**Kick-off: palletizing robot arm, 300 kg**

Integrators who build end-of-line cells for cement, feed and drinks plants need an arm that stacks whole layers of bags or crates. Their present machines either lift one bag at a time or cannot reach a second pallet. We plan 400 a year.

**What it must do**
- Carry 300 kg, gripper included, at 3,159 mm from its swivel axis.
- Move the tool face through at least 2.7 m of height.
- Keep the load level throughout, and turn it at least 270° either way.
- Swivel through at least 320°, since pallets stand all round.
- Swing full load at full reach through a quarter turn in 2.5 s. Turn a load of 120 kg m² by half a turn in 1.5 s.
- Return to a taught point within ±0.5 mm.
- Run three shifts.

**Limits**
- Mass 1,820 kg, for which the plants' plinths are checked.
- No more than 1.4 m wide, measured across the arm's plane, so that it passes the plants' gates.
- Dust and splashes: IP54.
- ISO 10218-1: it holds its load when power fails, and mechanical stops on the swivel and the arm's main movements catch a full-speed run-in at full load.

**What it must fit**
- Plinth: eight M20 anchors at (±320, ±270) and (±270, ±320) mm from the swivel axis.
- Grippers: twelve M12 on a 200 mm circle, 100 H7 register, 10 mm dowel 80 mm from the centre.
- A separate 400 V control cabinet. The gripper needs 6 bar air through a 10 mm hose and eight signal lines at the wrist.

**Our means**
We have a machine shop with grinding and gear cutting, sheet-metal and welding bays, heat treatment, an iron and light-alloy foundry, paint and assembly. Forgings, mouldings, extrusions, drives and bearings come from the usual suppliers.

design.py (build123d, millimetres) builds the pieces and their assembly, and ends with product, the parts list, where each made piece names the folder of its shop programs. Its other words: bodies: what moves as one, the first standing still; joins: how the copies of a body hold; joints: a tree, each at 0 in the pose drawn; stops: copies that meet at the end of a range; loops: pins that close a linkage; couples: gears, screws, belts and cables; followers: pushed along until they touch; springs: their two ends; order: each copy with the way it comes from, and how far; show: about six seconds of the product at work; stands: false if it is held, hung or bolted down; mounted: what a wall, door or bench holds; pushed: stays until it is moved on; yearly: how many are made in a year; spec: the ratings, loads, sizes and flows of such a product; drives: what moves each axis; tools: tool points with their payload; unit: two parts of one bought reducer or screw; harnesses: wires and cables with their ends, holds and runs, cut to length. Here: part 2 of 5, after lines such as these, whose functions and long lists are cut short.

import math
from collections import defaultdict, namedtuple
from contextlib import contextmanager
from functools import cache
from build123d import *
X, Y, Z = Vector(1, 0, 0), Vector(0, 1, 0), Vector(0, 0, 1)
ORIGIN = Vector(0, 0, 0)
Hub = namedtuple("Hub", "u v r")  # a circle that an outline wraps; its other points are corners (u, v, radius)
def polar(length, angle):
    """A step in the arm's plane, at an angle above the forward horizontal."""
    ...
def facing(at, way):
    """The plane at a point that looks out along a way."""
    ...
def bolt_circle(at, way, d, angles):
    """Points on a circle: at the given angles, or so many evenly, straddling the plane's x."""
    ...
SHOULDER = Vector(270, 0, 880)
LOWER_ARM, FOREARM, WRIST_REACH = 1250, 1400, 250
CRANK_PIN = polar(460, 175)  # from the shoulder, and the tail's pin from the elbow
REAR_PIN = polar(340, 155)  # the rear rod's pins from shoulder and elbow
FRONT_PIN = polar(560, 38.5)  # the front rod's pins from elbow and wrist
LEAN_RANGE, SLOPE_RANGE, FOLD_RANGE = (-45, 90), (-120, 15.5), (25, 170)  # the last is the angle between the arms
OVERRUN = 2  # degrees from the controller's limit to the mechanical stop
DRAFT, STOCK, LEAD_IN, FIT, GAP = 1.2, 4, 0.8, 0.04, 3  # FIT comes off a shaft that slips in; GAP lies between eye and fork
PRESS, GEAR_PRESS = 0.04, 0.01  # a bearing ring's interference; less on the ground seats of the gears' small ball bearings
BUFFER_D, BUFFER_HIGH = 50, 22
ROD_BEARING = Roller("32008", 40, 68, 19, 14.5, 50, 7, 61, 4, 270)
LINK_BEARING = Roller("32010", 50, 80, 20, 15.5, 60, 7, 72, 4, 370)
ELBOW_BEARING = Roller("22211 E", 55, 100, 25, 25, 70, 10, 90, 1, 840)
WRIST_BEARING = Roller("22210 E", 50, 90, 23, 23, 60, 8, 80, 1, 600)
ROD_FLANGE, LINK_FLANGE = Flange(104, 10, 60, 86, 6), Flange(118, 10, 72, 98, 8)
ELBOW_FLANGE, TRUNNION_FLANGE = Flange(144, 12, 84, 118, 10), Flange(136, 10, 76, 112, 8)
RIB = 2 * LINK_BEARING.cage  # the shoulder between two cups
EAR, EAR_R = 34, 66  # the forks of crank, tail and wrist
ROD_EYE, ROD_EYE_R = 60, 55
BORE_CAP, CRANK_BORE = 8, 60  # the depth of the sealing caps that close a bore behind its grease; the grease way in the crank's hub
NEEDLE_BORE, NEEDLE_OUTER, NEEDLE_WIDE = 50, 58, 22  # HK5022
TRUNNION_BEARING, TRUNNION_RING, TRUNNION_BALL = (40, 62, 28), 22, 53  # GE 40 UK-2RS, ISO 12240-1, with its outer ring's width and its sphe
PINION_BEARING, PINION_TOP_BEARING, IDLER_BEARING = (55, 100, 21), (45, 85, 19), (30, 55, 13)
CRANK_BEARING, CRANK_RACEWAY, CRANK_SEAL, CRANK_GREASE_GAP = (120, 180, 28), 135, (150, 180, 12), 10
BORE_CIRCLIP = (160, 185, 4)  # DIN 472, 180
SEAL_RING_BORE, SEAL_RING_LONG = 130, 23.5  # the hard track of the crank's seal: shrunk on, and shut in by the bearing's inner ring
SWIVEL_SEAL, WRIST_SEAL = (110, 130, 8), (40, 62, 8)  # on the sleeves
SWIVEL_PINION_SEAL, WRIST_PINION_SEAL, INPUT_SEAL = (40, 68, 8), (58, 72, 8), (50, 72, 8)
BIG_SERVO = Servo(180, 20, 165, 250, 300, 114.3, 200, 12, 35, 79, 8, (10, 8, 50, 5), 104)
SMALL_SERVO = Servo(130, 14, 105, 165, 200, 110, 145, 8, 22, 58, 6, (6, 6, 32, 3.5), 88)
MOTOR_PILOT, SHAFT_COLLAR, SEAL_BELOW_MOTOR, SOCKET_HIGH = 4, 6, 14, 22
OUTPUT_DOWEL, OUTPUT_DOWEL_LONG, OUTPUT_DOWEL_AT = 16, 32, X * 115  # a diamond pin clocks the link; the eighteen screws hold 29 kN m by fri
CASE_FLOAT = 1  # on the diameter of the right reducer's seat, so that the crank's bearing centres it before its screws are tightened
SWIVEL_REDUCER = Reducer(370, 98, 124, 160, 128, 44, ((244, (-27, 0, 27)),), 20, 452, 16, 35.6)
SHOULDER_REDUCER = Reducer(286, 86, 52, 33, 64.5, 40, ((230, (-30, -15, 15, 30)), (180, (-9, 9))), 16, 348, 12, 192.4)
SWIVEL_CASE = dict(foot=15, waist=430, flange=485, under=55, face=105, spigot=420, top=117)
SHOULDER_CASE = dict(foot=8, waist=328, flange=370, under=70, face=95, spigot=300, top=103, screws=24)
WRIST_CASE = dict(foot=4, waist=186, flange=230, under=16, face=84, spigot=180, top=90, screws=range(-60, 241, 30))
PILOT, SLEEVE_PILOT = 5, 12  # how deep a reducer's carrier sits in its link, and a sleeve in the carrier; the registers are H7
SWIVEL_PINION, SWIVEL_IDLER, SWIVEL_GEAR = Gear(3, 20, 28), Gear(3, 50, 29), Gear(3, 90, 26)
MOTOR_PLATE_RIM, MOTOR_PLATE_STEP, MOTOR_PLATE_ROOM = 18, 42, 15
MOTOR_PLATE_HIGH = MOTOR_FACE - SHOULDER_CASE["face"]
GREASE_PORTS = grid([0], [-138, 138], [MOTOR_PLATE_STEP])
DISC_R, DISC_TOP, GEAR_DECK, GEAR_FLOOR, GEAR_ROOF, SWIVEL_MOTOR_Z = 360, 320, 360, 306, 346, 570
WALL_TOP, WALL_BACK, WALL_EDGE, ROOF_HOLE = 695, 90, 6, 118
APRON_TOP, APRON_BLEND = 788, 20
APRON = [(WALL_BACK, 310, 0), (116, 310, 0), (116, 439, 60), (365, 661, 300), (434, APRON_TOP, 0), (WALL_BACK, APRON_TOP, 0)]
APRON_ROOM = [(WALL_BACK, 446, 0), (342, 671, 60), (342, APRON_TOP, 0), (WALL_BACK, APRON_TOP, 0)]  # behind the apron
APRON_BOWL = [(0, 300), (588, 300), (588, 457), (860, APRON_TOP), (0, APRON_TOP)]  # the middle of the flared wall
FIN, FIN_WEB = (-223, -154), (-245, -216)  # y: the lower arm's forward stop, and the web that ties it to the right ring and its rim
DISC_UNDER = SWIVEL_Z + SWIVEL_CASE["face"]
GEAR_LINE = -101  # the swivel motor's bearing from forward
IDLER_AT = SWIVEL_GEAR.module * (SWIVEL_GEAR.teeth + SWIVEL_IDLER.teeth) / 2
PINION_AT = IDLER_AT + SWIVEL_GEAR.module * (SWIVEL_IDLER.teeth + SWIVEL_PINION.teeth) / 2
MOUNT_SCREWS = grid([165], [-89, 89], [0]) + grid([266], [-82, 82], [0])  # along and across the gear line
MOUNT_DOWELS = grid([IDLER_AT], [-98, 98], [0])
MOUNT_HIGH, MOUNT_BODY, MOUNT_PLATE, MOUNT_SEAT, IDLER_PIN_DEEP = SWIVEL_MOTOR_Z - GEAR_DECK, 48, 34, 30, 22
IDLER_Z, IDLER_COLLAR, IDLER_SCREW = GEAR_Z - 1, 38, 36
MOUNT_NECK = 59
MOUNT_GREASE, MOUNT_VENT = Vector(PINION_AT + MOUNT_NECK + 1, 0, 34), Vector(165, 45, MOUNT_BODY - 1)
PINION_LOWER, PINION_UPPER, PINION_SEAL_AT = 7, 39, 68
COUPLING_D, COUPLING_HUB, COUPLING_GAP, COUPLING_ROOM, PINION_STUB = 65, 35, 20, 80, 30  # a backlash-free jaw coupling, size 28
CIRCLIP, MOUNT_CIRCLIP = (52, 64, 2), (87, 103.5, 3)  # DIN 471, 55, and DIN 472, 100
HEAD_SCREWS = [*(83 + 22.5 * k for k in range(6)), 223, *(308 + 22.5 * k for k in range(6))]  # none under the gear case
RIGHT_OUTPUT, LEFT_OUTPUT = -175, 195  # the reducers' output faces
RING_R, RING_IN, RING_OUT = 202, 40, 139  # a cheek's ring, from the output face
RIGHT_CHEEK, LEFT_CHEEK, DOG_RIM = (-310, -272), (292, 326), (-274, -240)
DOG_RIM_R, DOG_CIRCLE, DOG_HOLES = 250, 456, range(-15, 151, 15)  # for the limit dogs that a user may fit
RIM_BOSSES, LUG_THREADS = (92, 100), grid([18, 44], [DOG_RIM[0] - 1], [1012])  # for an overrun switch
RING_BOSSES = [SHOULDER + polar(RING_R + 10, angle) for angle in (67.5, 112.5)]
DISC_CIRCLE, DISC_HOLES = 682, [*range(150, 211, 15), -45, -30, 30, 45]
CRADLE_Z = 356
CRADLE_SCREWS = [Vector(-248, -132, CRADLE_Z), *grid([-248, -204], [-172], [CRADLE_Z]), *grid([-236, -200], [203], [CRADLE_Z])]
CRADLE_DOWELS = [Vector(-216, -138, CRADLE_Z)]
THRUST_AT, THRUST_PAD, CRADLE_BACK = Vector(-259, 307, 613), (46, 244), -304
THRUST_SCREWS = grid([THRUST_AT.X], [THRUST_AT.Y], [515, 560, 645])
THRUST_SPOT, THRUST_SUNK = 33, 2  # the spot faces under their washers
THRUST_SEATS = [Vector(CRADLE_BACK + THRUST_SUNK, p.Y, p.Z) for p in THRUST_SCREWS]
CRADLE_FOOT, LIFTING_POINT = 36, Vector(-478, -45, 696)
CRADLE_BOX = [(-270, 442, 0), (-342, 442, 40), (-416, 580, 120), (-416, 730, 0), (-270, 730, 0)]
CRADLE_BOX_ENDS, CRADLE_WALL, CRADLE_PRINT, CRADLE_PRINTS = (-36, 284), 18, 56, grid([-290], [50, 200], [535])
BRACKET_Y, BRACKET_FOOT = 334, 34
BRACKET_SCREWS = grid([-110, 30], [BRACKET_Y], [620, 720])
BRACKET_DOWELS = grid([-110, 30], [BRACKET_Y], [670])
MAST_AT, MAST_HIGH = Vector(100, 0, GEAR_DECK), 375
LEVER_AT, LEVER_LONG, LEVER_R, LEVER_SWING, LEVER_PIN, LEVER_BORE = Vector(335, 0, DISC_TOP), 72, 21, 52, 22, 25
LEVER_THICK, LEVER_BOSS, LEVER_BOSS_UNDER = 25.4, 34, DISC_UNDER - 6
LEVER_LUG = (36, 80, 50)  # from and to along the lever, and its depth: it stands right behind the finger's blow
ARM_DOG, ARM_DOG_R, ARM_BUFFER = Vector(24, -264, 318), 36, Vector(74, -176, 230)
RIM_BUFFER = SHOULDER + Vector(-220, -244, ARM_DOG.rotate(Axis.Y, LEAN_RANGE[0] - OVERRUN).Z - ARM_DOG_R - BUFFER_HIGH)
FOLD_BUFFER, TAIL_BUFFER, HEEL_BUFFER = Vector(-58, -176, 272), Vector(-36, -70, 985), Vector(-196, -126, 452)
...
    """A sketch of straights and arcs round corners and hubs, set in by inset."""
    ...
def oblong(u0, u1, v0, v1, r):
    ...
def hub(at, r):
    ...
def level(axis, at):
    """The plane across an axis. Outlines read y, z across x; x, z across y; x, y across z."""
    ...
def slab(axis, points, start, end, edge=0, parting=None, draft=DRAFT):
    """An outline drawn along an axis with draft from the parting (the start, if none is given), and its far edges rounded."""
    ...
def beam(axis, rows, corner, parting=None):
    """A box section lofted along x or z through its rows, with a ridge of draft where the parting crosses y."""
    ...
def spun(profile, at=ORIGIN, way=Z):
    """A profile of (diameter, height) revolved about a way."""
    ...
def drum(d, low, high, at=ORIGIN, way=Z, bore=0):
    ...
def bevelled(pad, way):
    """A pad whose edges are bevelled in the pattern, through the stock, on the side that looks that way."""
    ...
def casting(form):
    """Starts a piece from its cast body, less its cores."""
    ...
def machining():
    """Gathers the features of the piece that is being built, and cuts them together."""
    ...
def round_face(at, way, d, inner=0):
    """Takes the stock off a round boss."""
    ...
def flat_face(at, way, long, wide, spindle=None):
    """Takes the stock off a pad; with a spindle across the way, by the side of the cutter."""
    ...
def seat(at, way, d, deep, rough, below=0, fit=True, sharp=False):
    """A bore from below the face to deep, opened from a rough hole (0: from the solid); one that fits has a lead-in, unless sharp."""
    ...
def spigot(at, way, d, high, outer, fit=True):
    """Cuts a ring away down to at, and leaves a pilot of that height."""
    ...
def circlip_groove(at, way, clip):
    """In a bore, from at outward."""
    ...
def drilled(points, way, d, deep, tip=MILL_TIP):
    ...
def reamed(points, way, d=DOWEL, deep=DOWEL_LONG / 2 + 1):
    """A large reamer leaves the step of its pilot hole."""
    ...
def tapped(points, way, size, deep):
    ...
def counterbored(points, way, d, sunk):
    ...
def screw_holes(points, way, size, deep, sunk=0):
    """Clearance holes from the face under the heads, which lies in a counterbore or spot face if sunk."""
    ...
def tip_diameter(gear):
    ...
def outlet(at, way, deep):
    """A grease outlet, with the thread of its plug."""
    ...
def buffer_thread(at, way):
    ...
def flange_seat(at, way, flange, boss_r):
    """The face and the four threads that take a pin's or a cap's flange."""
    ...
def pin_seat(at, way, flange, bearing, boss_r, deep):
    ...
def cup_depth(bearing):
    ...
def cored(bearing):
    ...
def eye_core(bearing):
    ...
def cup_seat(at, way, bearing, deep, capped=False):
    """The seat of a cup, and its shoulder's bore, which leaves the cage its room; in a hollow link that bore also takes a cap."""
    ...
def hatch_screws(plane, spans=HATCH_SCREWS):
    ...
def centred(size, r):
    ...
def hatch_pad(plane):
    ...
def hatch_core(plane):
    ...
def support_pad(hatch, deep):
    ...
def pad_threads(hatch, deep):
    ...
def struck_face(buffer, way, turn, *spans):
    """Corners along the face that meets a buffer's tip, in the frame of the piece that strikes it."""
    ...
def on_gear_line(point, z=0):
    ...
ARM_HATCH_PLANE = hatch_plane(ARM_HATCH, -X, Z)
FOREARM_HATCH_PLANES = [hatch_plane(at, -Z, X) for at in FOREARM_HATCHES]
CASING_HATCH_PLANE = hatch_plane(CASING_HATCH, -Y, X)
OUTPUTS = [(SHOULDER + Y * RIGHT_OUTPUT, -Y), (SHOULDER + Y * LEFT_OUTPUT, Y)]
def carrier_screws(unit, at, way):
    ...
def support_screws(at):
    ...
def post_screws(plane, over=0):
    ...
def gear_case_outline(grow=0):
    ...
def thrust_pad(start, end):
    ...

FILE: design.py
@cache
def head_form():
    gear_line = Rot(0, 0, GEAR_LINE)
    right = [(84, 310, 0), (165, 310, 0), (140, 440, 60), (372, 655, 300), hub(SHOULDER, RING_R - 5)]
    left = [(-150, 310, 0), (140, 310, 0), (140, 450, 60), (372, 655, 300), hub(SHOULDER, RING_R - 5), (50, 790, 40), (-255, 760, 40), (-255, 450, 60)]
    rim = [(440, 760, 8), (500, 762, 14), hub(SHOULDER, DOG_RIM_R), (62, 1040, 10), (4, 1040, 12), (4, 984, 20), (90, 880, 10)]
    lug = [(110, RIM_BUFFER.Z, 6), (2, RIM_BUFFER.Z, 12), (2, 982, 20), (78, 890, 6), (110, 980, 20)]
    tip = [(SHOULDER.X + u, SHOULDER.Z + v, 10) for u, v in struck_face(ARM_BUFFER, X, LEAN_RANGE[1] + OVERRUN, 34, -56)]
    fin = [(272, 600, 8), (380, 625, 100), (482, 685, 120), *tip, (405, 722, 100), (362, 688, 40), (334, 684, 8)]
    web = [(350, 670, 6), (425, 690, 120), (492, 788, 20), (440, 816, 6), (350, 730, 6)]
    across = RIGHT_CHEEK[0] + 12, LEFT_CHEEK[1] - 12
    between_rings = oblong(RIGHT_OUTPUT - RING_IN, LEFT_OUTPUT + RING_IN, WALL_TOP, SHOULDER.Z, APRON_BLEND)
    with BuildPart() as apron:
        add(slab("y", APRON, *across, draft=0))
        add(slab("x", between_rings, 0, 500, draft=0), mode=Mode.SUBTRACT)
        fillet([e for e in apron.edges(Select.NEW) if e.bounding_box().min.X > SHOULDER.X], WALL_EDGE)
        add(spun(APRON_BOWL), mode=Mode.SUBTRACT)
    with BuildPart() as wall:  # the flared front wall between the cheeks
        with BuildSketch(Plane.XZ):
            with BuildLine():
                Polyline((283, 460), (283, 310), (312, 310), (312, DISC_TOP - 0.5))
                RadiusArc((312, DISC_TOP - 0.5), (305, DISC_TOP + 12), 15)  # the blend into the disc
                Line((305, DISC_TOP + 12), (305, 455))
                RadiusArc((305, 455), (403, WALL_TOP), 3000)
                Line((403, WALL_TOP), (380, WALL_TOP))
                RadiusArc((283, 460), (380, WALL_TOP), 3000)
            make_face()
        revolve(axis=Axis.Z)
        fillet([e for e in wall.edges().filter_by(GeomType.CIRCLE) if 400 < e.center().Z < 500], 80)
        fillet(wall.edges().filter_by(GeomType.CIRCLE).group_by(Axis.Z)[-1], WALL_EDGE)
        add(slab("y", oblong(WALL_BACK, 500, 300, 720, 0), *across, draft=0), mode=Mode.INTERSECT)
        add(apron.part)
        add(slab("y", fin, *FIN, 6, ARM_BUFFER.Y, draft=0))
        add(slab("y", web, *FIN_WEB, 4, sum(FIN_WEB) / 2, draft=0))
        add(slab("y", APRON_ROOM, *across, draft=0), mode=Mode.SUBTRACT)
    with BuildPart() as body:
        add(slab("z", [Hub(0, 0, DISC_R)], DISC_UNDER + 2, DISC_TOP, 5))
        add(slab("z", [Hub(0, 0, SWIVEL_CASE["flange"] / 2 + 2)], DISC_UNDER + 5, DISC_UNDER - STOCK))
        add(slab("z", oblong(-DISC_R - 4, 10 - DISC_R, -12, 12, 3), DISC_UNDER + 2, DISC_TOP - 8))  # the zero mark's pad
        add(slab("z", [Hub(0, 0, 166)], DISC_TOP - 5, GEAR_DECK + STOCK))
        add(gear_line * slab("z", gear_case_outline(3), DISC_UNDER + 2, GEAR_DECK + STOCK))
        add(slab("z", [Hub(LEVER_AT.X, 0, LEVER_BOSS)], LEVER_BOSS_UNDER, DISC_TOP, 3, DISC_UNDER + 2))
        for side in (-1, 1):  # the stop lever's lugs
            plan = oblong(*LEVER_LUG[:2], side * LEVER_R, side * (LEVER_R + LEVER_LUG[2]), 4)
            add(Pos(LEVER_AT) * Rot(0, 0, side * LEVER_SWING) * slab("z", plan, DISC_UNDER + 2 - DISC_TOP, LEVER_THICK + 1, 2, draft=0))
        for y0, y1 in ((-196, -112), (180, 250)):  # the cradle's pads
            add(slab("z", oblong(-272 if y0 < 0 else -256, -181, y0, y1, 16), DISC_TOP - 8, CRADLE_Z + STOCK))
        add(wall.part)
        add(slab("y", right, *RIGHT_CHEEK, 6, sum(RIGHT_CHEEK) / 2))
        add(slab("y", left, *LEFT_CHEEK, 6, sum(LEFT_CHEEK) / 2))
        add(slab("y", rim, *DOG_RIM, 4, sum(DOG_RIM) / 2))
        add(slab("y", lug, DOG_RIM[0] - 1, RIGHT_OUTPUT - RING_IN - 1, 4, RIM_BUFFER.Y, draft=0))
        add([drum(20, DOG_RIM_R - 6, DOG_RIM_R + 10, SHOULDER + Y * sum(DOG_RIM) / 2, polar(1, angle)) for angle in RIM_BOSSES])
        add([slab("y", [hub(at, 16)], DOG_RIM[0] + 4, RIGHT_CHEEK[0], 3) for at in RING_BOSSES])
        for at, way in OUTPUTS:
            add(slab("y", [hub(at, RING_R)], at.Y + way.Y * RING_IN, at.Y + way.Y * RING_OUT, 6, at.Y + way.Y * (RING_IN + 12)))
        add(slab("y", oblong(-138, 58, 592, 748, 20), LEFT_CHEEK[1] - 5, BRACKET_Y + STOCK))
        add(thrust_pad(48, -STOCK))
        add(slab("y", [(96, 505, 20), (170, 505, 20), (325, 668, 12), (215, 672, 150), (96, 745, 16)], RIGHT_CHEEK[0] - 1, RIGHT_CHEEK[0] + 16, 6), mode=Mode.SUBTRACT)
    window = [(104, 520, 18), (160, 520, 18), (222, 590, 18), (222, 650, 18), (104, 650, 18)]
    register, waist, flange = SWIVEL_CASE["spigot"] - 2 * STOCK, SHOULDER_CASE["waist"] - 2 * STOCK, SHOULDER_CASE["flange"]
    ledge, floor = DISC_UNDER + 15, SHOULDER_CASE["under"] + STOCK
    cores = [spun([(0, 250), (register, 250), (register, ledge), (294, ledge), (294, GEAR_ROOF), (ROOF_HOLE, GEAR_ROOF), (ROOF_HOLE, 400), (0, 400)])]
    cores += [drum(52, 250, DISC_TOP - 10, Vector(-234, y)) for y in (-158, 215)]  # under the cradle's pads
    cores += [drum(tip_diameter(gear) + spare, GEAR_FLOOR, 400, on_gear_line(X * along))
              for along, gear, spare in ((IDLER_AT, SWIVEL_IDLER, 10), (PINION_AT, SWIVEL_PINION, 14))]
    relief = [(flange - 4, floor), (flange - 2, floor - STOCK - 1), (flange + 9, floor - STOCK - 1)]
    cores += [spun([(0, 20), (waist, 20), (waist, floor), *relief, (flange + 9, 170), (0, 170)], at, way) for at, way in OUTPUTS]
    cores += [slab("y", window, y0, y1, draft=0) for y0, y1 in ((-340, -225), (235, 360))]
    return body.part, cores


def make_turning_head():
    case = SHOULDER_CASE
    with BuildPart() as head, machining():
        casting(head_form())
        round_face(Z * DISC_UNDER, -Z, SWIVEL_CASE["flange"] + 8, SWIVEL_CASE["spigot"] - 2 * STOCK)
        seat(Z * DISC_UNDER, -Z, SWIVEL_CASE["spigot"], 13, SWIVEL_CASE["spigot"] - 2 * STOCK)
        seat(Z * GEAR_DECK, Z, SWIVEL_SEAL[1], SWIVEL_SEAL[2], ROOF_HOLE)
        round_face(Z * GEAR_DECK, Z, 336, ROOF_HOLE)
        flat_face(Vector(-41, -232, GEAR_DECK), Z, 239, 290, spindle=-X)  # the gear case
        tapped([on_gear_line(p, GEAR_DECK) for p in MOUNT_SCREWS], Z, 12, 24)
        reamed([on_gear_line(p, GEAR_DECK) for p in MOUNT_DOWELS], Z)
        tapped(support_screws(MAST_AT), Z, 6, 9)
        tapped([HEAD_EARTH], Y, 5, 11)
        reamed([LEVER_AT], Z, LEVER_PIN, DISC_TOP - LEVER_BOSS_UNDER + 1)
        buffer_thread(RIM_BUFFER, Z)
        tapped(LUG_THREADS, -Y, 8, 16)
        for plane in WINDOW_POSTS:
            tapped(post_screws(plane), plane.z_dir, 6, 12)
        screw_holes(bolt_circle(Z * (DISC_TOP - 2), Z, SWIVEL_REDUCER.ring, HEAD_SCREWS), Z, SWIVEL_REDUCER.ring_screw, DISC_TOP - DISC_UNDER, sunk=2)
        flat_face(Vector(-226, -154, CRADLE_Z), Z, 96, 88)
        flat_face(Vector(-218, 215, CRADLE_Z), Z, 80, 74)
        tapped(CRADLE_SCREWS, Z, 16, 32)
        reamed(CRADLE_DOWELS, Z)
        flat_face(THRUST_AT, -X, *(side + 4 for side in THRUST_PAD), spindle=Y)
        tapped(THRUST_SCREWS, -X, 16, 28)
        for (at, way), play in zip(OUTPUTS, (CASE_FLOAT, 0)):
            mouth = at + way * RING_OUT
            round_face(at + way * case["under"], way, case["flange"] + 2, case["waist"] - 2 * STOCK)
            seat(mouth, way, case["waist"] + play, RING_OUT - RING_IN + 1, case["waist"] - 2 * STOCK, below=RING_OUT - case["under"])
            tapped(bolt_circle(at + way * case["under"], way, SHOULDER_REDUCER.ring, SHOULDER_CASE["screws"]), way, SHOULDER_REDUCER.ring_screw, 21)
        drilled(bolt_circle(Z * DISC_TOP, Z, DISC_CIRCLE, DISC_HOLES), Z, 9, DISC_TOP - DISC_UNDER)
        drilled(bolt_circle(SHOULDER + Y * (DOG_RIM[0] - 1), -Y, DOG_CIRCLE, DOG_HOLES), -Y, 14, DOG_RIM[1] - DOG_RIM[0] + 2)
        flat_face(Vector(-40, BRACKET_Y, 670), Y, 200, 160, spindle=-X)
        tapped(BRACKET_SCREWS, Y, 16, 30)
        reamed(BRACKET_DOWELS, Y)
    return head.part


@cache
def motor_mount_form():
    half = BIG_SERVO.side / 2 + 4
    with BuildPart() as body:
        add(slab("z", gear_case_outline(), MOUNT_BODY, -STOCK))
        add(slab("z", [Hub(PINION_AT, 0, MOUNT_NECK)], MOUNT_BODY, MOUNT_HIGH - 10))
        add(slab("z", oblong(PINION_AT - half + 4, PINION_AT, -12, 12, 6), MOUNT_BODY, MOUNT_HIGH - 10))  # rib
        gussets = [(-52, MOUNT_BODY + 2, 0), (52, MOUNT_BODY + 2, 0), (116, MOUNT_HIGH - MOUNT_PLATE + 2, 0), (-116, MOUNT_HIGH - MOUNT_PLATE + 2, 0)]
        add([Pos(PINION_AT, 0) * Rot(0, 0, turn) * slab("y", gussets, -7, 7, draft=0) for turn in (-45, 45)])
        add(slab("z", oblong(PINION_AT - half, PINION_AT + half, -half, half, 22), MOUNT_HIGH - MOUNT_PLATE, MOUNT_HIGH + STOCK))
    lower, upper, waist = (d - 2 * STOCK for _, d, _ in (PINION_BEARING, PINION_TOP_BEARING, SWIVEL_PINION_SEAL))
    first, second = PINION_LOWER + PINION_BEARING[2] - STOCK, PINION_UPPER + PINION_TOP_BEARING[2] - STOCK
    ledge, top = PINION_SEAL_AT + STOCK, MOUNT_HIGH + 40
    room = [(0, -40), (lower, -40), (lower, first), (upper, first), (upper, second), (waist, second), (waist, ledge), (COUPLING_ROOM, ledge), (COUPLING_ROOM, top), (0, top)]
    return body.part, [spun(room, X * PINION_AT)]


def motor_seat(at, servo, seal, rough):
    """A motor's register and threads, and below them the seat of the seal, if the motor carries the pinion."""
    seat(at, Z, servo.spigot, SEAL_BELOW_MOTOR - 2, rough)
    if seal:
        seat(at, Z, seal[1], SEAL_BELOW_MOTOR + seal[2], rough, below=SEAL_BELOW_MOTOR - 2)
    tapped(bolt_circle(at, Z, servo.circle, 4), Z, servo.screw, 2 * servo.screw + 3)


def make_swivel_motor_mount():
    with BuildPart() as mount, machining():
        casting(motor_mount_form())
        flat_face(X * (IDLER_AT + 25), -Z, 290, 236)
        seat(X * IDLER_AT, -Z, IDLER_BEARING[0], IDLER_PIN_DEEP, 0)
        reamed(MOUNT_DOWELS, -Z)
        flat_face(Vector(PINION_AT, 0, MOUNT_HIGH), Z, BIG_SERVO.side + 12, BIG_SERVO.side + 12)
        motor_seat(Vector(PINION_AT, 0, MOUNT_HIGH), BIG_SERVO, None, COUPLING_ROOM)
        floors = [0, PINION_LOWER + PINION_BEARING[2], PINION_SEAL_AT - SWIVEL_PINION_SEAL[2], PINION_SEAL_AT]
        for (_, d, _), below, deep in zip((PINION_BEARING, PINION_TOP_BEARING, SWIVEL_PINION_SEAL), floors, floors[1:]):
            seat(X * PINION_AT, -Z, d, deep, d - 2 * STOCK, below)
        circlip_groove(Vector(PINION_AT, 0, PINION_LOWER), -Z, MOUNT_CIRCLIP)
        screw_holes([p + Z * MOUNT_SEAT for p in MOUNT_SCREWS], Z, 12, MOUNT_SEAT, sunk=MOUNT_HIGH - MOUNT_SEAT)
        screw_holes([Vector(IDLER_AT, 0, IDLER_SCREW)], Z, 10, IDLER_SCREW - IDLER_PIN_DEEP, sunk=MOUNT_BODY - IDLER_SCREW)
        drilled([Vector(MOUNT_VENT.X, MOUNT_VENT.Y)], -Z, 9, MOUNT_BODY - 13)
        grease_port([MOUNT_VENT], Z)
        tapped([MOUNT_GREASE], X, 6, 17)
    return mount.part


def grease_port(points, way):
    counterbored(points, way, 15, 3)
    tapped(points, way, 6, 10)


@cache
def motor_plate_form():
    with BuildPart() as body:
        add(slab("z", [Hub(0, 0, SHOULDER_CASE["flange"] / 2)], -STOCK, MOTOR_PLATE_RIM + STOCK))
        add(slab("z", [Hub(0, 0, 158)], MOTOR_PLATE_RIM, MOTOR_PLATE_STEP + 1, 6))
        add(slab("z", centred((BIG_SERVO.side + 10,) * 2, 24), MOTOR_PLATE_STEP - 4, MOTOR_PLATE_HIGH + STOCK))
        add(slab("z", oblong(-18, 18, 104, 126, 4), MOTOR_PLATE_STEP - 4, MOTOR_PLATE_HIGH - 4, 2))  # the zero mark's pad
    return body.part, [drum(64, -40, MOTOR_PLATE_HIGH + 40)]


def make_motor_plate():
    with BuildPart() as plate, machining():
        casting(motor_plate_form())
        round_face(ORIGIN, -Z, SHOULDER_CASE["flange"] + 4, 64)
        seat(ORIGIN, -Z, SHOULDER_CASE["spigot"], MOTOR_PLATE_ROOM, 64)
        flat_face(Z * MOTOR_PLATE_HIGH, Z, BIG_SERVO.side + 14, BIG_SERVO.side + 14)
        spigot(Z * MOTOR_PLATE_RIM, Z, 320, STOCK, SHOULDER_CASE["flange"] + 4, fit=False)
        motor_seat(Z * MOTOR_PLATE_HIGH, BIG_SERVO, INPUT_SEAL, 64)
        screw_holes(bolt_circle(Z * MOTOR_PLATE_RIM, Z, SHOULDER_REDUCER.ring, SHOULDER_CASE["screws"]), Z, SHOULDER_REDUCER.ring_screw, MOTOR_PLATE_RIM)
        grease_port(GREASE_PORTS, Z)
        drilled(GREASE_PORTS, Z, 5, MOTOR_PLATE_STEP - MOTOR_PLATE_ROOM + 1)
    return plate.part


@cache
def cradle_form():
    mid, near, far = TRUNNION.Y, TRUNNION_FACE + GAP, TRUNNION_FACE + GAP + LUG
    foot, sole, deck = CRADLE_Z + CRADLE_FOOT + 2, CRADLE_Z - STOCK, LIFTING_POINT.Z
    hollow = [(mid + near + 2, 830, 0), (mid + near + 2, 650, 150), (mid - near - 2, 650, 150), (mid - near - 2, 830, 0)]
    web = [(mid - far + 5, 830, 0), (mid - far + 5, 470, 60), (-150, 400, 10), (-150, 375, 0), (10, 375, 0), (30, 440, 30), (150, 440, 30), (166, 375, 0),
           (270, 375, 0), (mid + far - 5, 465, 60), (mid + far - 5, 830, 0)]
    saddle = [(mid - far + 7, 826, 0), (mid - far + 7, 622, 176), (mid + far - 7, 622, 176), (mid + far - 7, 826, 0)]
    band = [*saddle, (mid + near + 4, 826, 0), (mid + near + 4, 648, 152), (mid - near - 4, 648, 152), (mid - near - 4, 826, 0)]
    gusset = [(-280, 385, 10), (-280, deck, 10), (-506, deck, 12), (-506, 634, 20), (-300, 385, 10)]
    left_lug = [(-424, 720, 10), (-303, 698, 24), (-303, 664, 10), (-262, 664, 10), hub(TRUNNION, LUG_R)]
    right_lug = [(-426, deck - 2, 30), (-468, deck - 2, 10), (-468, 640, 10), (-262, 640, 10), hub(TRUNNION, LUG_R)]
    haunch = [(-40, 670, 0), (-71, 670, 0), (-71, deck, 40), (mid - far + 3, 780, 0), (-40, 780, 0)]  # from the gusset's width into the right lug
    right, left = CRADLE_BOX_ENDS
    with BuildPart() as body:
        add(slab("y", CRADLE_BOX, right, left, 12, draft=0))
        add(Pos(0, 0, 10) * slab("x", saddle, -250, -440, draft=0), mode=Mode.SUBTRACT)
        add(slab("x", web + hollow, CRADLE_BACK, -268, parting=-290))
        add(slab("x", band, -290, -420))
        for side, lug in ((-1, right_lug), (1, left_lug)):
            add(slab("y", lug, mid + side * near, mid + side * (far - 2), 7))
            add(slab("y", [hub(TRUNNION, LUG_R - 6)], mid + side * (near + 8), mid + side * (far + STOCK)))
        add(slab("y", gusset, -72, -18, 7, -45))
        add(slab("x", haunch, -284, -416, draft=0))
        add(slab("y", [(-322, 668, 16), (-468, 668, 16), (-322, 484, 16)], -73, -56, 6), mode=Mode.SUBTRACT)
        add(slab("z", oblong(-308, -166, -200, -98, 16), sole, foot, 5))
        add(slab("z", oblong(-308, -166, 176, 274, 16), sole, foot, 5))
        add(thrust_pad(-14, STOCK))
        add(slab("z", [Hub(HEEL_BUFFER.X, HEEL_BUFFER.Y, BUFFER_D / 2 + 1)], foot - 10, HEEL_BUFFER.Z))
    with BuildPart() as room:
        extrude(level("y", left - CRADLE_WALL) * outline(CRADLE_BOX, CRADLE_WALL), amount=left - right - 2 * CRADLE_WALL)
        add(slab("x", saddle, -250, -440, draft=0), mode=Mode.SUBTRACT)
        fillet(room.edges().filter_by(lambda e: e.length > 40), 8)
        add([drum(CRADLE_PRINT, -20, 70, at, X) for at in CRADLE_PRINTS])
    return body.part, [room.part, *(drum(TRUNNION_SHANK - 2 * STOCK, near - 20, far + 30, TRUNNION, way) for way in (-Y, Y))]


def make_balancer_cradle():
    with BuildPart() as cradle, machining():
        casting(cradle_form())
        for way in (-Y, Y):
            at = TRUNNION + way * (TRUNNION_FACE + GAP + LUG)
            flange_seat(at, way, TRUNNION_FLANGE, LUG_R - 6)
            seat(at, way, TRUNNION_SHANK, LUG + 1, TRUNNION_SHANK - 2 * STOCK)
        for y in (-149, 225):
            flat_face(Vector(-237, y, CRADLE_Z), -Z, 146, 106)
        reamed(CRADLE_DOWELS, -Z)
        flat_face(THRUST_AT, X, *(side + 4 for side in THRUST_PAD), spindle=Y)
        screw_holes(THRUST_SCREWS, X, 16, THRUST_AT.X - CRADLE_BACK)
        counterbored(THRUST_SEATS, -X, THRUST_SPOT, THRUST_SUNK)
        screw_holes([p + Z * CRADLE_FOOT for p in CRADLE_SCREWS], Z, 16, CRADLE_FOOT, sunk=3)
        tapped([LIFTING_POINT], Z, 20, 32)
        buffer_thread(HEEL_BUFFER, Z)
    return cradle.part


@cache
def rod_bracket_form():
    pin, mid = SHOULDER + REAR_PIN, REAR_ROD_Y + ROD_STEP
    pillar = [(604, -80, 0, 342, 378), (760, -86, 6, 342, 430), (890, -90, 12, 374, 466), (955, -90, 12, 417, 466), (1020, -88, 12, 417, 466)]
    with BuildPart() as body:
        add(slab("y", oblong(-136, 56, 594, 746, 20), BRACKET_Y - STOCK, BRACKET_Y + BRACKET_FOOT + 2, 5))
        add(beam("z", pillar, 10))
        add(slab("y", [hub(pin, ROD_EYE_R + 1)], mid - ROD_EYE / 2, mid + ROD_EYE / 2 + STOCK))
    channel = beam("z", [(690, -64, -16, 372, 500), (760, -68, -12, 372, 500), (890, -72, -6, 394, 500), (945, -72, -6, 432, 500)], 8)
    return body.part, [channel, drum(cored(ROD_BEARING), -60, 60, pin + Y * mid, Y)]


def make_rod_bracket():
    with BuildPart() as bracket, machining():
        casting(rod_bracket_form())
        flat_face(Vector(-40, BRACKET_Y, 670), -Y, 196, 156)
        reamed(BRACKET_DOWELS, -Y)
        pin_seat(SHOULDER + REAR_PIN + Y * (REAR_ROD_Y + ROD_STEP + ROD_EYE / 2), Y, ROD_FLANGE, ROD_BEARING, ROD_EYE_R, ROD_EYE)
        screw_holes([p + Y * BRACKET_FOOT for p in BRACKET_SCREWS], Y, 16, BRACKET_FOOT, sunk=3)
    return bracket.part

@cache
def balancer_housing_form():
    bore = 2 * (BALANCER_R - BALANCER_WALL)
    with BuildPart() as body:
        add(drum(2 * BALANCER_R, BALANCER_BACK + 3, BALANCER_FRONT - 10, way=X))
        fillet(body.edges().filter_by(GeomType.CIRCLE).sort_by(Axis.X)[0], 22)
        add(slab("x", [Hub(0, 0, END_BOSS / 2)], BALANCER_BACK + 6, BALANCER_BACK - STOCK))
        add(slab("x", centred((2 * BALANCER_R + 2,) * 2, 46), BALANCER_FRONT + STOCK, BALANCER_FRONT - 32, 5))
        add(slab("y", [Hub(0, 0, 54)], -TRUNNION_FACE - STOCK, TRUNNION_FACE + STOCK, parting=0))
        add(spun([(bore, -12), (2 * BALANCER_R - 2, -12), (2 * BALANCER_R + 10, -7), (2 * BALANCER_R + 10, 7), (2 * BALANCER_R - 2, 12), (bore, 12)], way=X))  # hoop
        add(slab("z", [Hub(0, 0, 18)], BALANCER_R - 8, BALANCER_R + 12, 4))  # lifting boss
    room = [(0, BALANCER_BACK - 60), (END_HOLE, BALANCER_BACK - 60), (END_HOLE, BALANCER_BACK + 16), (bore - 24, BALANCER_BACK + 16),
            (bore, BALANCER_BACK + 28), (bore, BALANCER_FRONT + 80), (0, BALANCER_FRONT + 80)]
    return body.part, [spun(room, way=X)]


def make_balancer_housing():
    with BuildPart() as housing, machining():
        casting(balancer_housing_form())
        flat_face(X * BALANCER_FRONT, X, 2 * BALANCER_R + 6, 2 * BALANCER_R + 6)
        seat(X * BALANCER_FRONT, X, 2 * BALANCER_R - 16, 8, 2 * (BALANCER_R - BALANCER_WALL))
        tapped([p + X * BALANCER_FRONT for p in LID_SCREWS], X, 12, 36)
        round_face(X * BALANCER_BACK, -X, END_BOSS + 4, END_HOLE)
        tapped(END_COVER_SCREWS, -X, 6, 10)
        for way in (-Y, Y):
            round_face(way * TRUNNION_FACE, way, 110)
            seat(way * TRUNNION_FACE, way, TRUNNION_BEARING[1] - GEAR_PRESS, TRUNNION_RING, 0)
            seat(way * TRUNNION_FACE, way, TRUNNION_BALL + 1, TRUNNION_RING + BALANCER_WALL, 0, below=TRUNNION_RING, fit=False)
    return housing.part


@cache
def balancer_lid_form():
    with BuildPart() as body:
        add(slab("x", centred((2 * BALANCER_R + 2,) * 2, 46), -LID_PILOT - STOCK, BALANCER_LID + 2, 5))
        for spring, high in ((OUTER_SPRING, LID_PILOT + SPRING_STEP), (INNER_SPRING, LID_NOSE)):
            add(slab("x", [Hub(0, 0, spring_bore(spring) / 2 + 3)], -LID_PILOT, -high - STOCK))
    return body.part, [drum(BUSH_D - 2 * STOCK, -70, 70, way=X)]


def make_balancer_lid():
    with BuildPart() as lid, machining():
        casting(balancer_lid_form())
        nose = X * -LID_NOSE
        round_face(nose, -X, spring_bore(INNER_SPRING) + 10)
        spigot(nose + X * INNER_STEP, -X, spring_bore(INNER_SPRING) - 2, INNER_STEP, SPRING_DISC, fit=False)
        spigot(X * -LID_PILOT, -X, spring_bore(OUTER_SPRING) - 2, SPRING_STEP, 390, fit=False)
        spigot(ORIGIN, -X, 2 * BALANCER_R - 16 - 2 * FIT, LID_PILOT, 390)
        seat(nose, -X, BUSH_D, BALANCER_LID - nose.X + 2.5, BUSH_D - 2 * STOCK)
        screw_holes([p + X * BALANCER_LID for p in LID_SCREWS], X, 12, BALANCER_LID + LID_PILOT + STOCK, sunk=2)
    return lid.part


@cache
def balancer_eye_form():
    with BuildPart() as body:
        add(slab("y", [Hub(0, 0, EYE_R)], -EYE_WIDE / 2 - STOCK, EYE_WIDE / 2 + STOCK, parting=0))
        add(beam("x", [(-EYE_NECK - STOCK, -25, 25, -23, 23), (-20, -34, 34, -23, 23)], 10, 0))
    return body.part, [drum(NEEDLE_BORE, -60, 60, way=Y)]


def make_balancer_eye():
    with BuildPart() as eye, machining():
        casting(balancer_eye_form())
        for way in (-Y, Y):
            round_face(way * EYE_WIDE / 2, way, 2 * EYE_R + 4)
        seat(Y * EYE_WIDE / 2, Y, NEEDLE_OUTER - PRESS, EYE_WIDE + 1, NEEDLE_BORE)
        flat_face(X * -EYE_NECK, -X, 56, 56)
        tapped([X * -EYE_NECK], -X, ROD_THREAD, 42)
        tapped([EYE_GREASE * EYE_R], EYE_GREASE, 6, EYE_R - NEEDLE_OUTER / 2 - 1)
    return eye.part


@cache
def lower_arm_form():
    top = Z * LOWER_ARM
    with BuildPart() as body:
        add(beam("z", ARM_ROWS, 18, 0))
        add(slab("y", [Hub(0, 0, FOOT_R)], FOOT_RIGHT - STOCK, FOOT_LEFT + STOCK, parting=0))
        add(slab("y", [hub(top, ELBOW_R + 2)], -ELBOW_OUT - STOCK, ELBOW_OUT + STOCK, parting=0))
        rear, front = FOLD_BUFFER.X - STOCK, ARM_BUFFER.X + STOCK
        boss = [(rear, 240, 8), (0, 202, 20), (front, 202, 8), (front, 340, 14), (48, 372, 14), (-4, 372, 14), (rear, 304, 8)]
        add(slab("y", boss, -130, CRANK_OUT + 2))
        add(slab("y", [hub(ARM_DOG, ARM_DOG_R)], CRANK_OUT + 6, ARM_DOG.Y, 5, draft=0))
        add(hatch_pad(ARM_HATCH_PLANE))
        add(slab("y", oblong(-12, 12, LOWER_ARM + 60, LOWER_ARM + 92, 4), -ELBOW_HALF, -134, 2))  # the zero mark's lug
        add(slab("x", [Hub(TAIL_BUFFER.Y, TAIL_BUFFER.Z, 30)], -18, TAIL_BUFFER.X - STOCK))
    with BuildPart() as room:
        add(beam("z", ARM_ROOM, 12))
        extrude(level("y", 0) * outline(ARM_FORK, -FORK_FLOOR), amount=ELBOW_OUT, both=True, mode=Mode.SUBTRACT)
        add(slab("y", [(-190, 150, 20), (-190, -190, 20), (190, -190, 20), (190, -50, 20), (90, -30, 30), (70, 130, 20)], -98, 64, draft=0))
        add(slab("y", [(-20, -130, 20), (70, -122, 60), (134, -30, 60), (122, 140, 20), (-62, 140, 20), (-36, 30, 30)], -96, 152, draft=0))
        add(drum(CRANK_BEARING[1] + 28, FOOT_RIGHT, CRANK_END + 18, way=Y), mode=Mode.SUBTRACT)
        add(slab("y", oblong(-14, 44, 250, 340, 24), -180, -100, draft=0))
        add(support_pad(ARM_HATCH_PLANE, ARM_PAD), mode=Mode.SUBTRACT)
        add(slab("x", oblong(-45, 48, -100, 95, 36), 40, 190, draft=0))
        add(slab("y", ARM_FORK, -ELBOW_HALF - GAP, ELBOW_HALF + GAP, FORK_BLEND, 0, draft=0))
        add(slab("z", oblong(*FORK_WINDOW), 800, LOWER_ARM, draft=0))
        fillet(room.edges(Select.NEW), WINDOW_EDGE)
        add(hatch_core(ARM_HATCH_PLANE))
        add(drum(cored(ELBOW_BEARING), -190, 190, top, Y))
    slot = [(-55, 22, 40), (-160, 160, 10), (-200, 160, 10), (-200, -190, 10), (-46, -190, 10)]  # for the balancer's eye
    bearing_room = drum(CRANK_BEARING[1] - 22, FOOT_RIGHT - 50, CRANK_END, way=Y)
    return body.part, [room.part, bearing_room, slab("y", slot, TRUNNION.Y - EYE_WIDE / 2 - GAP, TRUNNION.Y + EYE_WIDE / 2 + GAP, draft=0)]


def make_lower_arm():
    with BuildPart() as arm, machining():
        casting(lower_arm_form())
        round_face(Y * FOOT_LEFT, Y, 2 * FOOT_R + 2)
        seat(Y * FOOT_LEFT, Y, SHOULDER_REDUCER.carrier, PILOT, 0)
        tapped(carrier_screws(SHOULDER_REDUCER, Y * LEFT_OUTPUT, Y), Y, SHOULDER_REDUCER.screw, 31)
        reamed([OUTPUT_DOWEL_AT + Y * LEFT_OUTPUT], Y, OUTPUT_DOWEL, OUTPUT_DOWEL_LONG / 2 + 1)
        seat(Vector(BALANCER_PIN.X, LEFT_OUTPUT, 0), Y, NEEDLE_BORE - PRESS, BALANCER_PIN_LONG + 0.2, 0)
        seat(Y * LEFT_OUTPUT, Y, *FOOT_SUMP, 0, fit=False)
        round_face(Y * FOOT_RIGHT, -Y, 2 * FOOT_R + 2)
        seat(Y * FOOT_RIGHT, -Y, CRANK_BEARING[1] - 14, CRANK_END + 4 - FOOT_RIGHT, 0, fit=False)
        seat(Y * FOOT_RIGHT, -Y, CRANK_BEARING[1] - GEAR_PRESS, CRANK_END - FOOT_RIGHT, CRANK_BEARING[1] - 14)
        circlip_groove(Y * CRANK_BEARING_Y, -Y, BORE_CIRCLIP)
        for at, room in zip(FOOT_OUTLETS, (CRANK_BEARING[1], FOOT_SUMP[0])):
            outlet(at, FOOT_OUTLET, FOOT_R - room / 2 - 2)
        for at, way, long in ((ARM_BUFFER, X, 250), (FOLD_BUFFER, -X, 80)):
            flat_face(at, way, 60, long, spindle=-Y)
            buffer_thread(at, way)
        for way in (Y, -Y):
            pin_seat(Z * LOWER_ARM + way * ELBOW_OUT, way, ELBOW_FLANGE, ELBOW_BEARING, ELBOW_R, ELBOW_EAR)
        flat_face(ARM_HATCH, -X, HATCH[1] + 8, HATCH[0] + 8, spindle=-Y)
        tapped(hatch_screws(ARM_HATCH_PLANE), -X, 6, 14)
        pad_threads(ARM_HATCH_PLANE, ARM_PAD)
        tapped(ARM_THREADS, ARM_BACK, 8, 12)
        flat_face(TAIL_BUFFER, -X, 64, 64, spindle=-Y)
        tapped([TAIL_BUFFER], -X, 10, 32)
    return arm.part


def link_slot(points):
    return slab("y", points, LINK_Y - LINK_EYE / 2 - GAP, LINK_Y + LINK_EYE / 2 + GAP, draft=0)


@cache
def crank_form():
    parting = -152
    (throat,) = struck_face(FOLD_BUFFER, -X, FOLD_RANGE[0] - OVERRUN - 90, 72)
    heel = [(*corner, 10) for corner in struck_face(HEEL_BUFFER - SHOULDER, Z, SLOPE_RANGE[1] + OVERRUN, 20, -26)]
    web = [(-70, 166, 0), (*throat, 80), hub(CRANK_PIN, EAR_R - 4), (-570, -72, 12), (-462, -72, 20), (-446, -186, 12), (-140, -139, 60), (-40, -172, 0)]
    lower = [(-176, -26, 14), (-500, -45, 20), (-586, -80, 14), *heel, (-457, -242, 14), (-450, -192, 14), (-112, -140, 14)]
    with BuildPart() as root:
        add(slab("y", web, CRANK_IN - 1, CRANK_OUT))
        add(spun([(0, 0), *CRANK_ROOT, (CRANK_ROOT[-1][0], 0)], way=Y), mode=Mode.INTERSECT)
    with BuildPart() as body:
        add(slab("y", [Hub(0, 0, CRANK_HUB_R)], CRANK_IN, CRANK_OUT, 0))
        add(slab("y", [Hub(0, 0, CRANK_SEAL[0] / 2)], parting, CRANK_END + STOCK))
        add(slab("y", lower, -158, -112, 5, parting))
        add(root.part)
        add(slab("y", [(-366, -90, 20), hub(CRANK_PIN, EAR_R - 6), (-524, -90, 20)], parting, LINK_Y + FORK_OUT - 4, 6))
        add(slab("y", [hub(CRANK_PIN, EAR_R)], LINK_Y - FORK_OUT - STOCK, LINK_Y + FORK_OUT + STOCK, parting=parting))
        add(slab("y", oblong(SHELF_BACK - STOCK, SHELF_FRONT + 2, -256, -76, 6), parting, -385, draft=0))
        add(slab("z", [(-580, -155, 6), (-490, -155, 6), (-545, -380, 10), (-580, -380, 6)], -100, -72, 4, -86))
        add(slab("y", [(-392, 30, 12), (-392, -38, 12), (-300, -38, 12), (-300, -2, 12)], -195, -157, 4), mode=Mode.SUBTRACT)
        add(slab("y", [(-432, -88, 16), (-425, -164, 16), (-305, -148, 16), (-305, -84, 16)], -195, -146, 4), mode=Mode.SUBTRACT)
        add(slab("y", [(-286, -60, 16), (-286, -134, 16), (-166, -118, 16), (-194, -56, 16)], -110, -151, 10), mode=Mode.SUBTRACT)
    with BuildPart() as core:
        add(link_slot([(-560, -62, 10), (-455, -32, 60), (-350, -32, 10), (-350, 140, 10), (-560, 140, 10)]))
        add(drum(cored(LINK_BEARING), -100, 100, CRANK_PIN + Y * LINK_Y, Y))
    return body.part, [core.part, drum(CRANK_BORE, -240, -60, way=Y)]


def make_crank():
    with BuildPart() as crank, machining():
        casting(crank_form())
        seat(Y * CRANK_OUT, -Y, SHOULDER_CASE["waist"] + 8, RIGHT_OUTPUT - PILOT - CRANK_OUT, CRANK_BORE, fit=False)
        seat(Y * (RIGHT_OUTPUT - PILOT), -Y, SHOULDER_REDUCER.carrier, PILOT, CRANK_BORE)
        tapped(carrier_screws(SHOULDER_REDUCER, Y * RIGHT_OUTPUT, -Y), -Y, SHOULDER_REDUCER.screw, 33)
        reamed([OUTPUT_DOWEL_AT + Y * RIGHT_OUTPUT], -Y, OUTPUT_DOWEL, OUTPUT_DOWEL_LONG / 2 + 1)
        round_face(Y * CRANK_END, Y, CRANK_SEAL[0] + 16, CRANK_BORE)
        spigot(Y * CRANK_BEARING_Y, Y, CRANK_BEARING[0] + PRESS, CRANK_BEARING[2], CRANK_SEAL[1])
        spigot(Y * SEAL_RING_Y, Y, SEAL_RING_BORE + 2 * PRESS, CRANK_BEARING_Y - SEAL_RING_Y, CRANK_SEAL[1])
        for way in (-Y, Y):
            pin_seat(CRANK_PIN + Y * LINK_Y + way * FORK_OUT, way, LINK_FLANGE, LINK_BEARING, EAR_R, EAR)
        flat_face(Vector(SHELF_BACK, -268, -166), -X, 240, 186, spindle=-Y)
        counterbored([p + X * (SHELF_FRONT - SHELF_BACK) for p in WEIGHT_SCREWS], X, 33, 2)
        screw_holes(WEIGHT_SCREWS, -X, 20, SHELF_FRONT - SHELF_BACK + 2)
        reamed(WEIGHT_DOWELS, -X)
    return crank.part


def weight_step(name):
    return [(x, z, BALLAST_CORNER) for x, z in WEIGHT_STEPS[name]]


@cache
def counterweight_form():
    plans = [(z, [(front, 0, 20), (rear, 0, 20), (rear + lean, -back, corner), (front - 80, -wide, 40), (front - 8, 14 - wide, 24)])
             for z, rear, front, back, wide, lean, corner in WEIGHT_ROWS]
    with BuildPart() as body:
        loft([Pos(0, WEIGHT_IN, z) * Rot(1.5 * DRAFT, 0, 0) * outline(plan).face() for z, plan in plans])
        fillet(body.faces().sort_by(Axis.Z)[-1].edges(), 14)
        add(Pos(SHELF_BACK, 0, WEIGHT_UNDER) * Rot(0, 9, 0) * slab("x", WEIGHT_SOLE, -400, 100, draft=0), mode=Mode.SUBTRACT)
        sole = [f for f in body.faces() if f.geom_type != GeomType.BSPLINE and f.center().Z < 0]
        fillet([e for f in sole for e in f.edges().filter_by(GeomType.BSPLINE)], 8)
        add(slab("x", oblong(*WEIGHT_PAD, 16), SHELF_BACK - 40, SHELF_BACK + STOCK))
    with BuildPart() as pocket:
        for k, name in enumerate(reversed(WEIGHT_STEPS)):
            floor = BALLAST_FLOOR + k * BALLAST_STEP - STOCK * (k > 0)  # the stack bears on the deepest floor alone
            add(slab("y", weight_step(name), floor + BALLAST_STEP + 12, floor, 3, draft=1.5))
    return body.part, [pocket.part]


def make_counterweight():
    with BuildPart() as weight, machining():
        casting(counterweight_form())
        flat_face(Vector(SHELF_BACK, -285, -170), X, 160, 146)
        tapped(WEIGHT_SCREWS, X, 20, 58)  # through into the pocket
        reamed(WEIGHT_DOWELS, X)
        tapped([WEIGHT_EYE], Z, 16, 32)
        tapped(BALLAST_SCREWS, Y, 16, 32)
    return weight.part


@cache
def drive_link_form():
    eyes = [Vector(0, LINK_Y, z) for z in (0, LOWER_ARM)]
    with BuildPart() as body:
        add(slab("y", LINK_OUTLINE, LINK_Y - LINK_THICK / 2, LINK_Y + LINK_THICK / 2, 8, LINK_Y))
        add([slab("y", [hub(at, 54)], LINK_Y - LINK_EYE / 2 - STOCK, LINK_Y + LINK_EYE / 2 + STOCK, parting=LINK_Y) for at in eyes])
    return body.part, [*(drum(eye_core(LINK_BEARING), -60, 60, at, Y) for at in eyes), drum(56, -50, 50, LINK_HOLE, Y)]


def cup_seats(middle, half, bearing, boss_r, capped=False):
    """Both faces of an eye, each with the seat of a cup and its seal."""
    for way in (-Y, Y):
        round_face(middle + way * half, way, 2 * boss_r + 4)
        cup_seat(middle + way * half, way, bearing, cup_depth(bearing), capped)


def make_drive_link():
    with BuildPart() as link, machining():
        casting(drive_link_form())
        for z in (0, LOWER_ARM):
            cup_seats(Vector(0, LINK_Y, z), LINK_EYE / 2, LINK_BEARING, 54)
    return link.part


def joint_flange(thick, way):
    return bevelled(slab("x", oblong(-94, 94, -12, 212, 14), JOINT_X - way.X * thick, JOINT_X + way.X * STOCK, draft=0), way)


@cache
def elbow_casing_form():
    parting, hatch = -66, CASING_HATCH_PLANE.location
    with BuildPart() as body:
        add(beam("x", CASING_ROWS, 16, parting))
        add(joint_flange(32, X))
        add(slab("y", [Hub(0, 0, ELBOW_R)], -ELBOW_HALF - STOCK, ELBOW_HALF + STOCK, parting=parting))
        add(slab("y", [hub(CRANK_PIN, EAR_R)], LINK_Y - FORK_OUT - STOCK, LINK_Y + FORK_OUT + STOCK, parting=parting))
        add(hatch * slab("z", centred((CASING_COVER + 2,) * 2, 24), -14, STOCK))
        add(slab("y", oblong(-12, 12, 96, 122, 4), -90, 2 - ELBOW_HALF, 2))  # the zero mark's pad
    with BuildPart() as room:
        add(beam("x", CASING_ROOM, 12))
        add(support_pad(CASING_HATCH_PLANE, CASING_PAD), mode=Mode.SUBTRACT)
        add(slab("z", oblong(-165, 205, -42, 42, 36), -110, 60, draft=0))
        add(hatch * slab("z", centred(CASING_HOLE, 24), -40, 40))
        add(drum(eye_core(ELBOW_BEARING), -140, 140, way=Y))
    with BuildPart() as fork:
        add(link_slot([(-550, -60, 10), (-270, -60, 10), (-353, 59, 60), (-392, 87, 20), (-398, 160, 10), (-550, 160, 10)]))
        add(drum(cored(LINK_BEARING), -100, 100, CRANK_PIN + Y * LINK_Y, Y))
    return body.part, [room.part, fork.part]


def make_elbow_casing():
    with BuildPart() as casing, machining():
        casting(elbow_casing_form())
        cup_seats(ORIGIN, ELBOW_HALF, ELBOW_BEARING, ELBOW_R, capped=True)
        for way in (-Y, Y):
            pin_seat(CRANK_PIN + Y * LINK_Y + way * FORK_OUT, way, LINK_FLANGE, LINK_BEARING, EAR_R, EAR)
        flat_face(CASING_HATCH, -Y, CASING_COVER + 6, CASING_COVER + 6)
        tapped(hatch_screws(CASING_HATCH_PLANE, CASING_COVER_SCREWS), -Y, 6, 12)
        pad_threads(CASING_HATCH_PLANE, CASING_PAD)
        for pair in CASING_THREADS:
            tapped(pair, Z, 6, 7)
        flat_face(Vector(JOINT_X, 0, 100), X, 192, 228, spindle=-Y)
        tapped(JOINT_SCREWS, X, 12, 25)
        reamed(JOINT_DOWELS, X)
    return casing.part


@cache
def forearm_form():
    nose = X * FOREARM
    with BuildPart() as body:
        add(beam("x", FOREARM_ROWS, 16, 0))
        add(joint_flange(JOINT_FLANGE, -X))
        add(slab("y", [hub(nose, EAR_R)], -WRIST_HALF - STOCK, WRIST_HALF + STOCK, parting=0))
        add([hatch_pad(plane) for plane in FOREARM_HATCH_PLANES])
    with BuildPart() as room:
        add(beam("x", FOREARM_ROOM, 10))
        add(support_pad(FOREARM_HATCH_PLANES[1], FOREARM_PAD), mode=Mode.SUBTRACT)
        add(slab("z", oblong(FOREARM - 135, FOREARM + 130, -50, 50, 44), -110, 110, draft=0))
        add([hatch_core(plane) for plane in FOREARM_HATCH_PLANES])
        add(drum(eye_core(WRIST_BEARING), -140, 140, nose, Y))
    return body.part, [room.part]


def make_forearm():
    with BuildPart() as forearm, machining():
        casting(forearm_form())
        cup_seats(X * FOREARM, WRIST_HALF, WRIST_BEARING, EAR_R, capped=True)
        flat_face(Vector(JOINT_X, 0, 100), -X, 192, 228, spindle=-Y)
        for plane in FOREARM_HATCH_PLANES:
            flat_face(plane.origin, -Z, HATCH[0] + 8, HATCH[1] + 8, spindle=-Y)
            tapped(hatch_screws(plane), -Z, 6, 14)
        pad_threads(FOREARM_HATCH_PLANES[1], FOREARM_PAD)
        for pair in FOREARM_THREADS:
            tapped(pair, Z, 6, 8)
        screw_holes(JOINT_SCREWS, -X, 12, JOINT_FLANGE)
        reamed(JOINT_DOWELS, -X)
    return forearm.part


BELL_PINS = [(FRONT_PIN + Y * (FRONT_ROD_Y + ROD_STEP), Y), (REAR_PIN + Y * (REAR_ROD_Y - ROD_STEP), -Y)]  # boss middles, and the flanges' side


@cache
def bell_crank_form():
    parting, rear = BELL_PARTING, BELL_PINS[1][0]
    plate = [Hub(0, 0, BELL_HUB_R - 6), (292, 172, 200), hub(FRONT_PIN, 42), (-135, 218, 14), (-135, 22, 14)]
    joggle = [(rear.X, rear.Z - 46, rear.Z + 42, rear.Y - 21, rear.Y + 21), (-245, 66, 194, rear.Y - 23, rear.Y + 21),
              (-150, 30, 212, BELL_PLATE[0] + 2, BELL_PLATE[1] + 6), (-100, 24, 218, BELL_PLATE[0] + 2, BELL_PLATE[1] - 2)]
    with BuildPart() as body:
        add(slab("y", plate, *BELL_PLATE, 8, parting))
        add(beam("x", joggle, 9))
        add(slab("y", [Hub(300, 250, 20)], BELL_PLATE[0] + 4, BELL_PLATE[0] - 5, 3))  # pad
        add(slab("y", [Hub(0, 0, BELL_HUB_R)], BELL_HUB[0] - STOCK, BELL_HUB[1] + STOCK, parting=parting))
        for at, way in BELL_PINS:
            add(slab("y", [hub(at, ROD_EYE_R)], at.Y - way.Y * ROD_EYE / 2, at.Y + way.Y * (ROD_EYE / 2 + STOCK), parting=max(parting, at.Y - 10)))
        add(slab("y", [(-70, 195, 20), (-60, 85, 20), (75, 72, 20), (330, 308, 14)], BELL_PLATE[1] + 1, parting + 2, 6), mode=Mode.SUBTRACT)
    cores = [drum(cored(ROD_BEARING), -60, 60, at, Y) for at, _ in BELL_PINS]
    return body.part, [drum(eye_core(LINK_BEARING), BELL_HUB[0] - 30, BELL_HUB[1] + 30, way=Y), *cores]


def overhung_eye(at, way, wide, span, bearing, flange, boss_r):
    """An eye for a pin that enters at "at": seal and first cup on that side, second cup and cap on the other."""
    back = at - way * wide
    round_face(at, way, 2 * boss_r + 4)
    cup_seat(at, way, bearing, cup_depth(bearing))
    flange_seat(back, -way, flange, boss_r)
    cup_seat(back, -way, bearing, wide - bearing.seal - 1 - span + bearing.wide)


def make_bell_crank():
    with BuildPart() as bell, machining():
        casting(bell_crank_form())
        overhung_eye(Y * BELL_HUB[0], -Y, BELL_HUB[1] - BELL_HUB[0], BELL_SPAN, LINK_BEARING, LINK_FLANGE, BELL_HUB_R)
        for at, way in BELL_PINS:
            pin_seat(at + way * ROD_EYE / 2, way, ROD_FLANGE, ROD_BEARING, ROD_EYE_R, ROD_EYE)
    return bell.part


ROD_SPAN = 2 * ROD_BEARING.wide + RIB


@cache
def rod_form(long, deep):
    half, neck = deep / 2, ROD_EYE_R + 22
    start, end, step = ROD_WAIST
    under = [(long - start, -half, 40), (long - end, step - half, 40), (long - neck, step - half, 40)] if deep == FRONT_ROD_DEEP else [(long - neck, -half, 40)]
    shank = [Hub(0, 0, ROD_EYE_R - 3), (neck, -half, 40), *under, Hub(long, 0, ROD_EYE_R - 3), (long - neck, half, 40), (neck, half, 40)]
    with BuildPart() as body:
        add(slab("y", shank, -ROD_WIDE / 2, ROD_WIDE / 2, 14, 0))
        add([slab("y", [Hub(x, 0, ROD_EYE_R)], -ROD_EYE / 2 - STOCK, ROD_EYE / 2 + STOCK, parting=0) for x in (0, long)])
    return body.part, [drum(eye_core(ROD_BEARING), -60, 60, X * x, Y) for x in (0, long)]


def levelling_rod(long, deep):
    with BuildPart() as rod, machining():
        casting(rod_form(long, deep))
        for x, way in ((0, Y), (long, -Y)):
            overhung_eye(X * x + way * ROD_EYE / 2, way, ROD_EYE, ROD_SPAN, ROD_BEARING, ROD_FLANGE, ROD_EYE_R)
    return rod.part


def make_rear_rod():
    return levelling_rod(LOWER_ARM, REAR_ROD_DEEP)


def make_front_rod():
    return levelling_rod(FOREARM, FRONT_ROD_DEEP)


HORN = FRONT_PIN + Y * (FRONT_ROD_Y - ROD_STEP)
HOOD_PLANE = facing(HOOD_AT, -Y)
HOOD_FEET = [HOOD_PLANE.from_local_coords(p) for p in HOOD_POSTS]


@cache
def wrist_housing_form():
    inner, sole = WRIST_HALF + GAP, WRIST_UNDER + 2
    chin = [Hub(0, 0, EAR_R - 3), (-30, -82, 40), (84, sole, 20)]
    right = [*chin, (230, sole, 12), (230, -108, 12), (135, -108, 70), (72, -30, 60)]
    left = [*chin, (374, sole, 12), (374, 0, 80), (458, 135, 80), (456, 275, 80), hub(FRONT_PIN, ROD_EYE_R - 4), (335, 275, 120), (80, 72, 100)]
    front = [(sole + 2, 344, 371, -132, 132), (-104, 344, 371, -116, 132), (0, 344, 371, -36, 132), (135, 424, 452, 44, 132), (300, 424, 452, 96, 132)]
    with BuildPart() as body:
        add(slab("z", oblong(96, 367, -138, 138, 20), sole + 1, WRIST_FLOOR, 6))
        add(slab("y", right, -inner, 2 - WRIST_OUT, 8))
        add(Pos(0, -inner) * Rot(0, EAR_RIB_ANGLE, 0) * slab("z", EAR_RIB, -EAR_RIB_WIDE / 2, EAR_RIB_WIDE / 2, draft=0))
        add(slab("y", left, inner, WRIST_OUT - 2, 8))
        add(beam("z", front, 9))
        add([slab("x", [Hub(y, z, 17)], x - 6, x + 5, 3) for x, y, z in ((371, 10, -70), (452, 96, 165))])  # pads
        for side in (-1, 1):
            add(slab("y", [Hub(0, 0, EAR_R - 5)], side * (inner + 4), side * (WRIST_OUT + STOCK)))
        add(slab("y", [hub(HORN, ROD_EYE_R)], HORN.Y - ROD_EYE / 2 - STOCK, HORN.Y + ROD_EYE / 2, parting=HORN.Y))
        add(slab("z", [Hub(WRIST_REACH, 0, WRIST_CASE["flange"] / 2 + 1)], sole + 4, WRIST_UNDER - STOCK))
        add(Pos(WRIST_MOTOR) * slab("z", centred((SMALL_SERVO.side + 8,) * 2, 20), STOCK, -66, 6))
        add(slab("z", [Hub(WRIST_MOTOR.X, WRIST_MOTOR.Y, WRIST_PINION_ROOM / 2 + 10)], WRIST_FLOOR, sole + 3))
        add(slab("z", [Hub(WRIST_SUPPORT.X, WRIST_SUPPORT.Y, 24)], WRIST_FLOOR - 4, WRIST_SUPPORT.Z + STOCK))
        add([slab("y", [hub(p, 12)], inner + 4, HOOD_AT.Y - 2) for p in HOOD_FEET])
    gear_room = [(0, WRIST_UNDER - 40), (172, WRIST_UNDER - 40), (172, WRIST_GEAR_ROOF), (52, WRIST_GEAR_ROOF), (52, -80), (0, -80)]
    cores = [drum(cored(WRIST_BEARING), inner - 20, WRIST_OUT + 30, way=way) for way in (-Y, Y)]
    cores.append(drum(WRIST_PINION_ROOM, WRIST_PINION_END - 4, 40, WRIST_MOTOR))
    with BuildPart() as pockets:  # round the reducer's boss
        add(slab("z", oblong(112, 350, -124, 124, 14), WRIST_UNDER - 40, WRIST_GEAR_ROOF, draft=0))
        add(drum(WRIST_CASE["flange"] + 26, WRIST_UNDER - 50, 0, X * WRIST_REACH), mode=Mode.SUBTRACT)
        add(drum(WRIST_PINION_ROOM + 60, WRIST_UNDER, 0, WRIST_MOTOR), mode=Mode.SUBTRACT)
    cores += pockets.solids()
    return body.part, [spun(gear_room, X * WRIST_REACH), drum(cored(ROD_BEARING), -60, 60, HORN, Y), *cores]
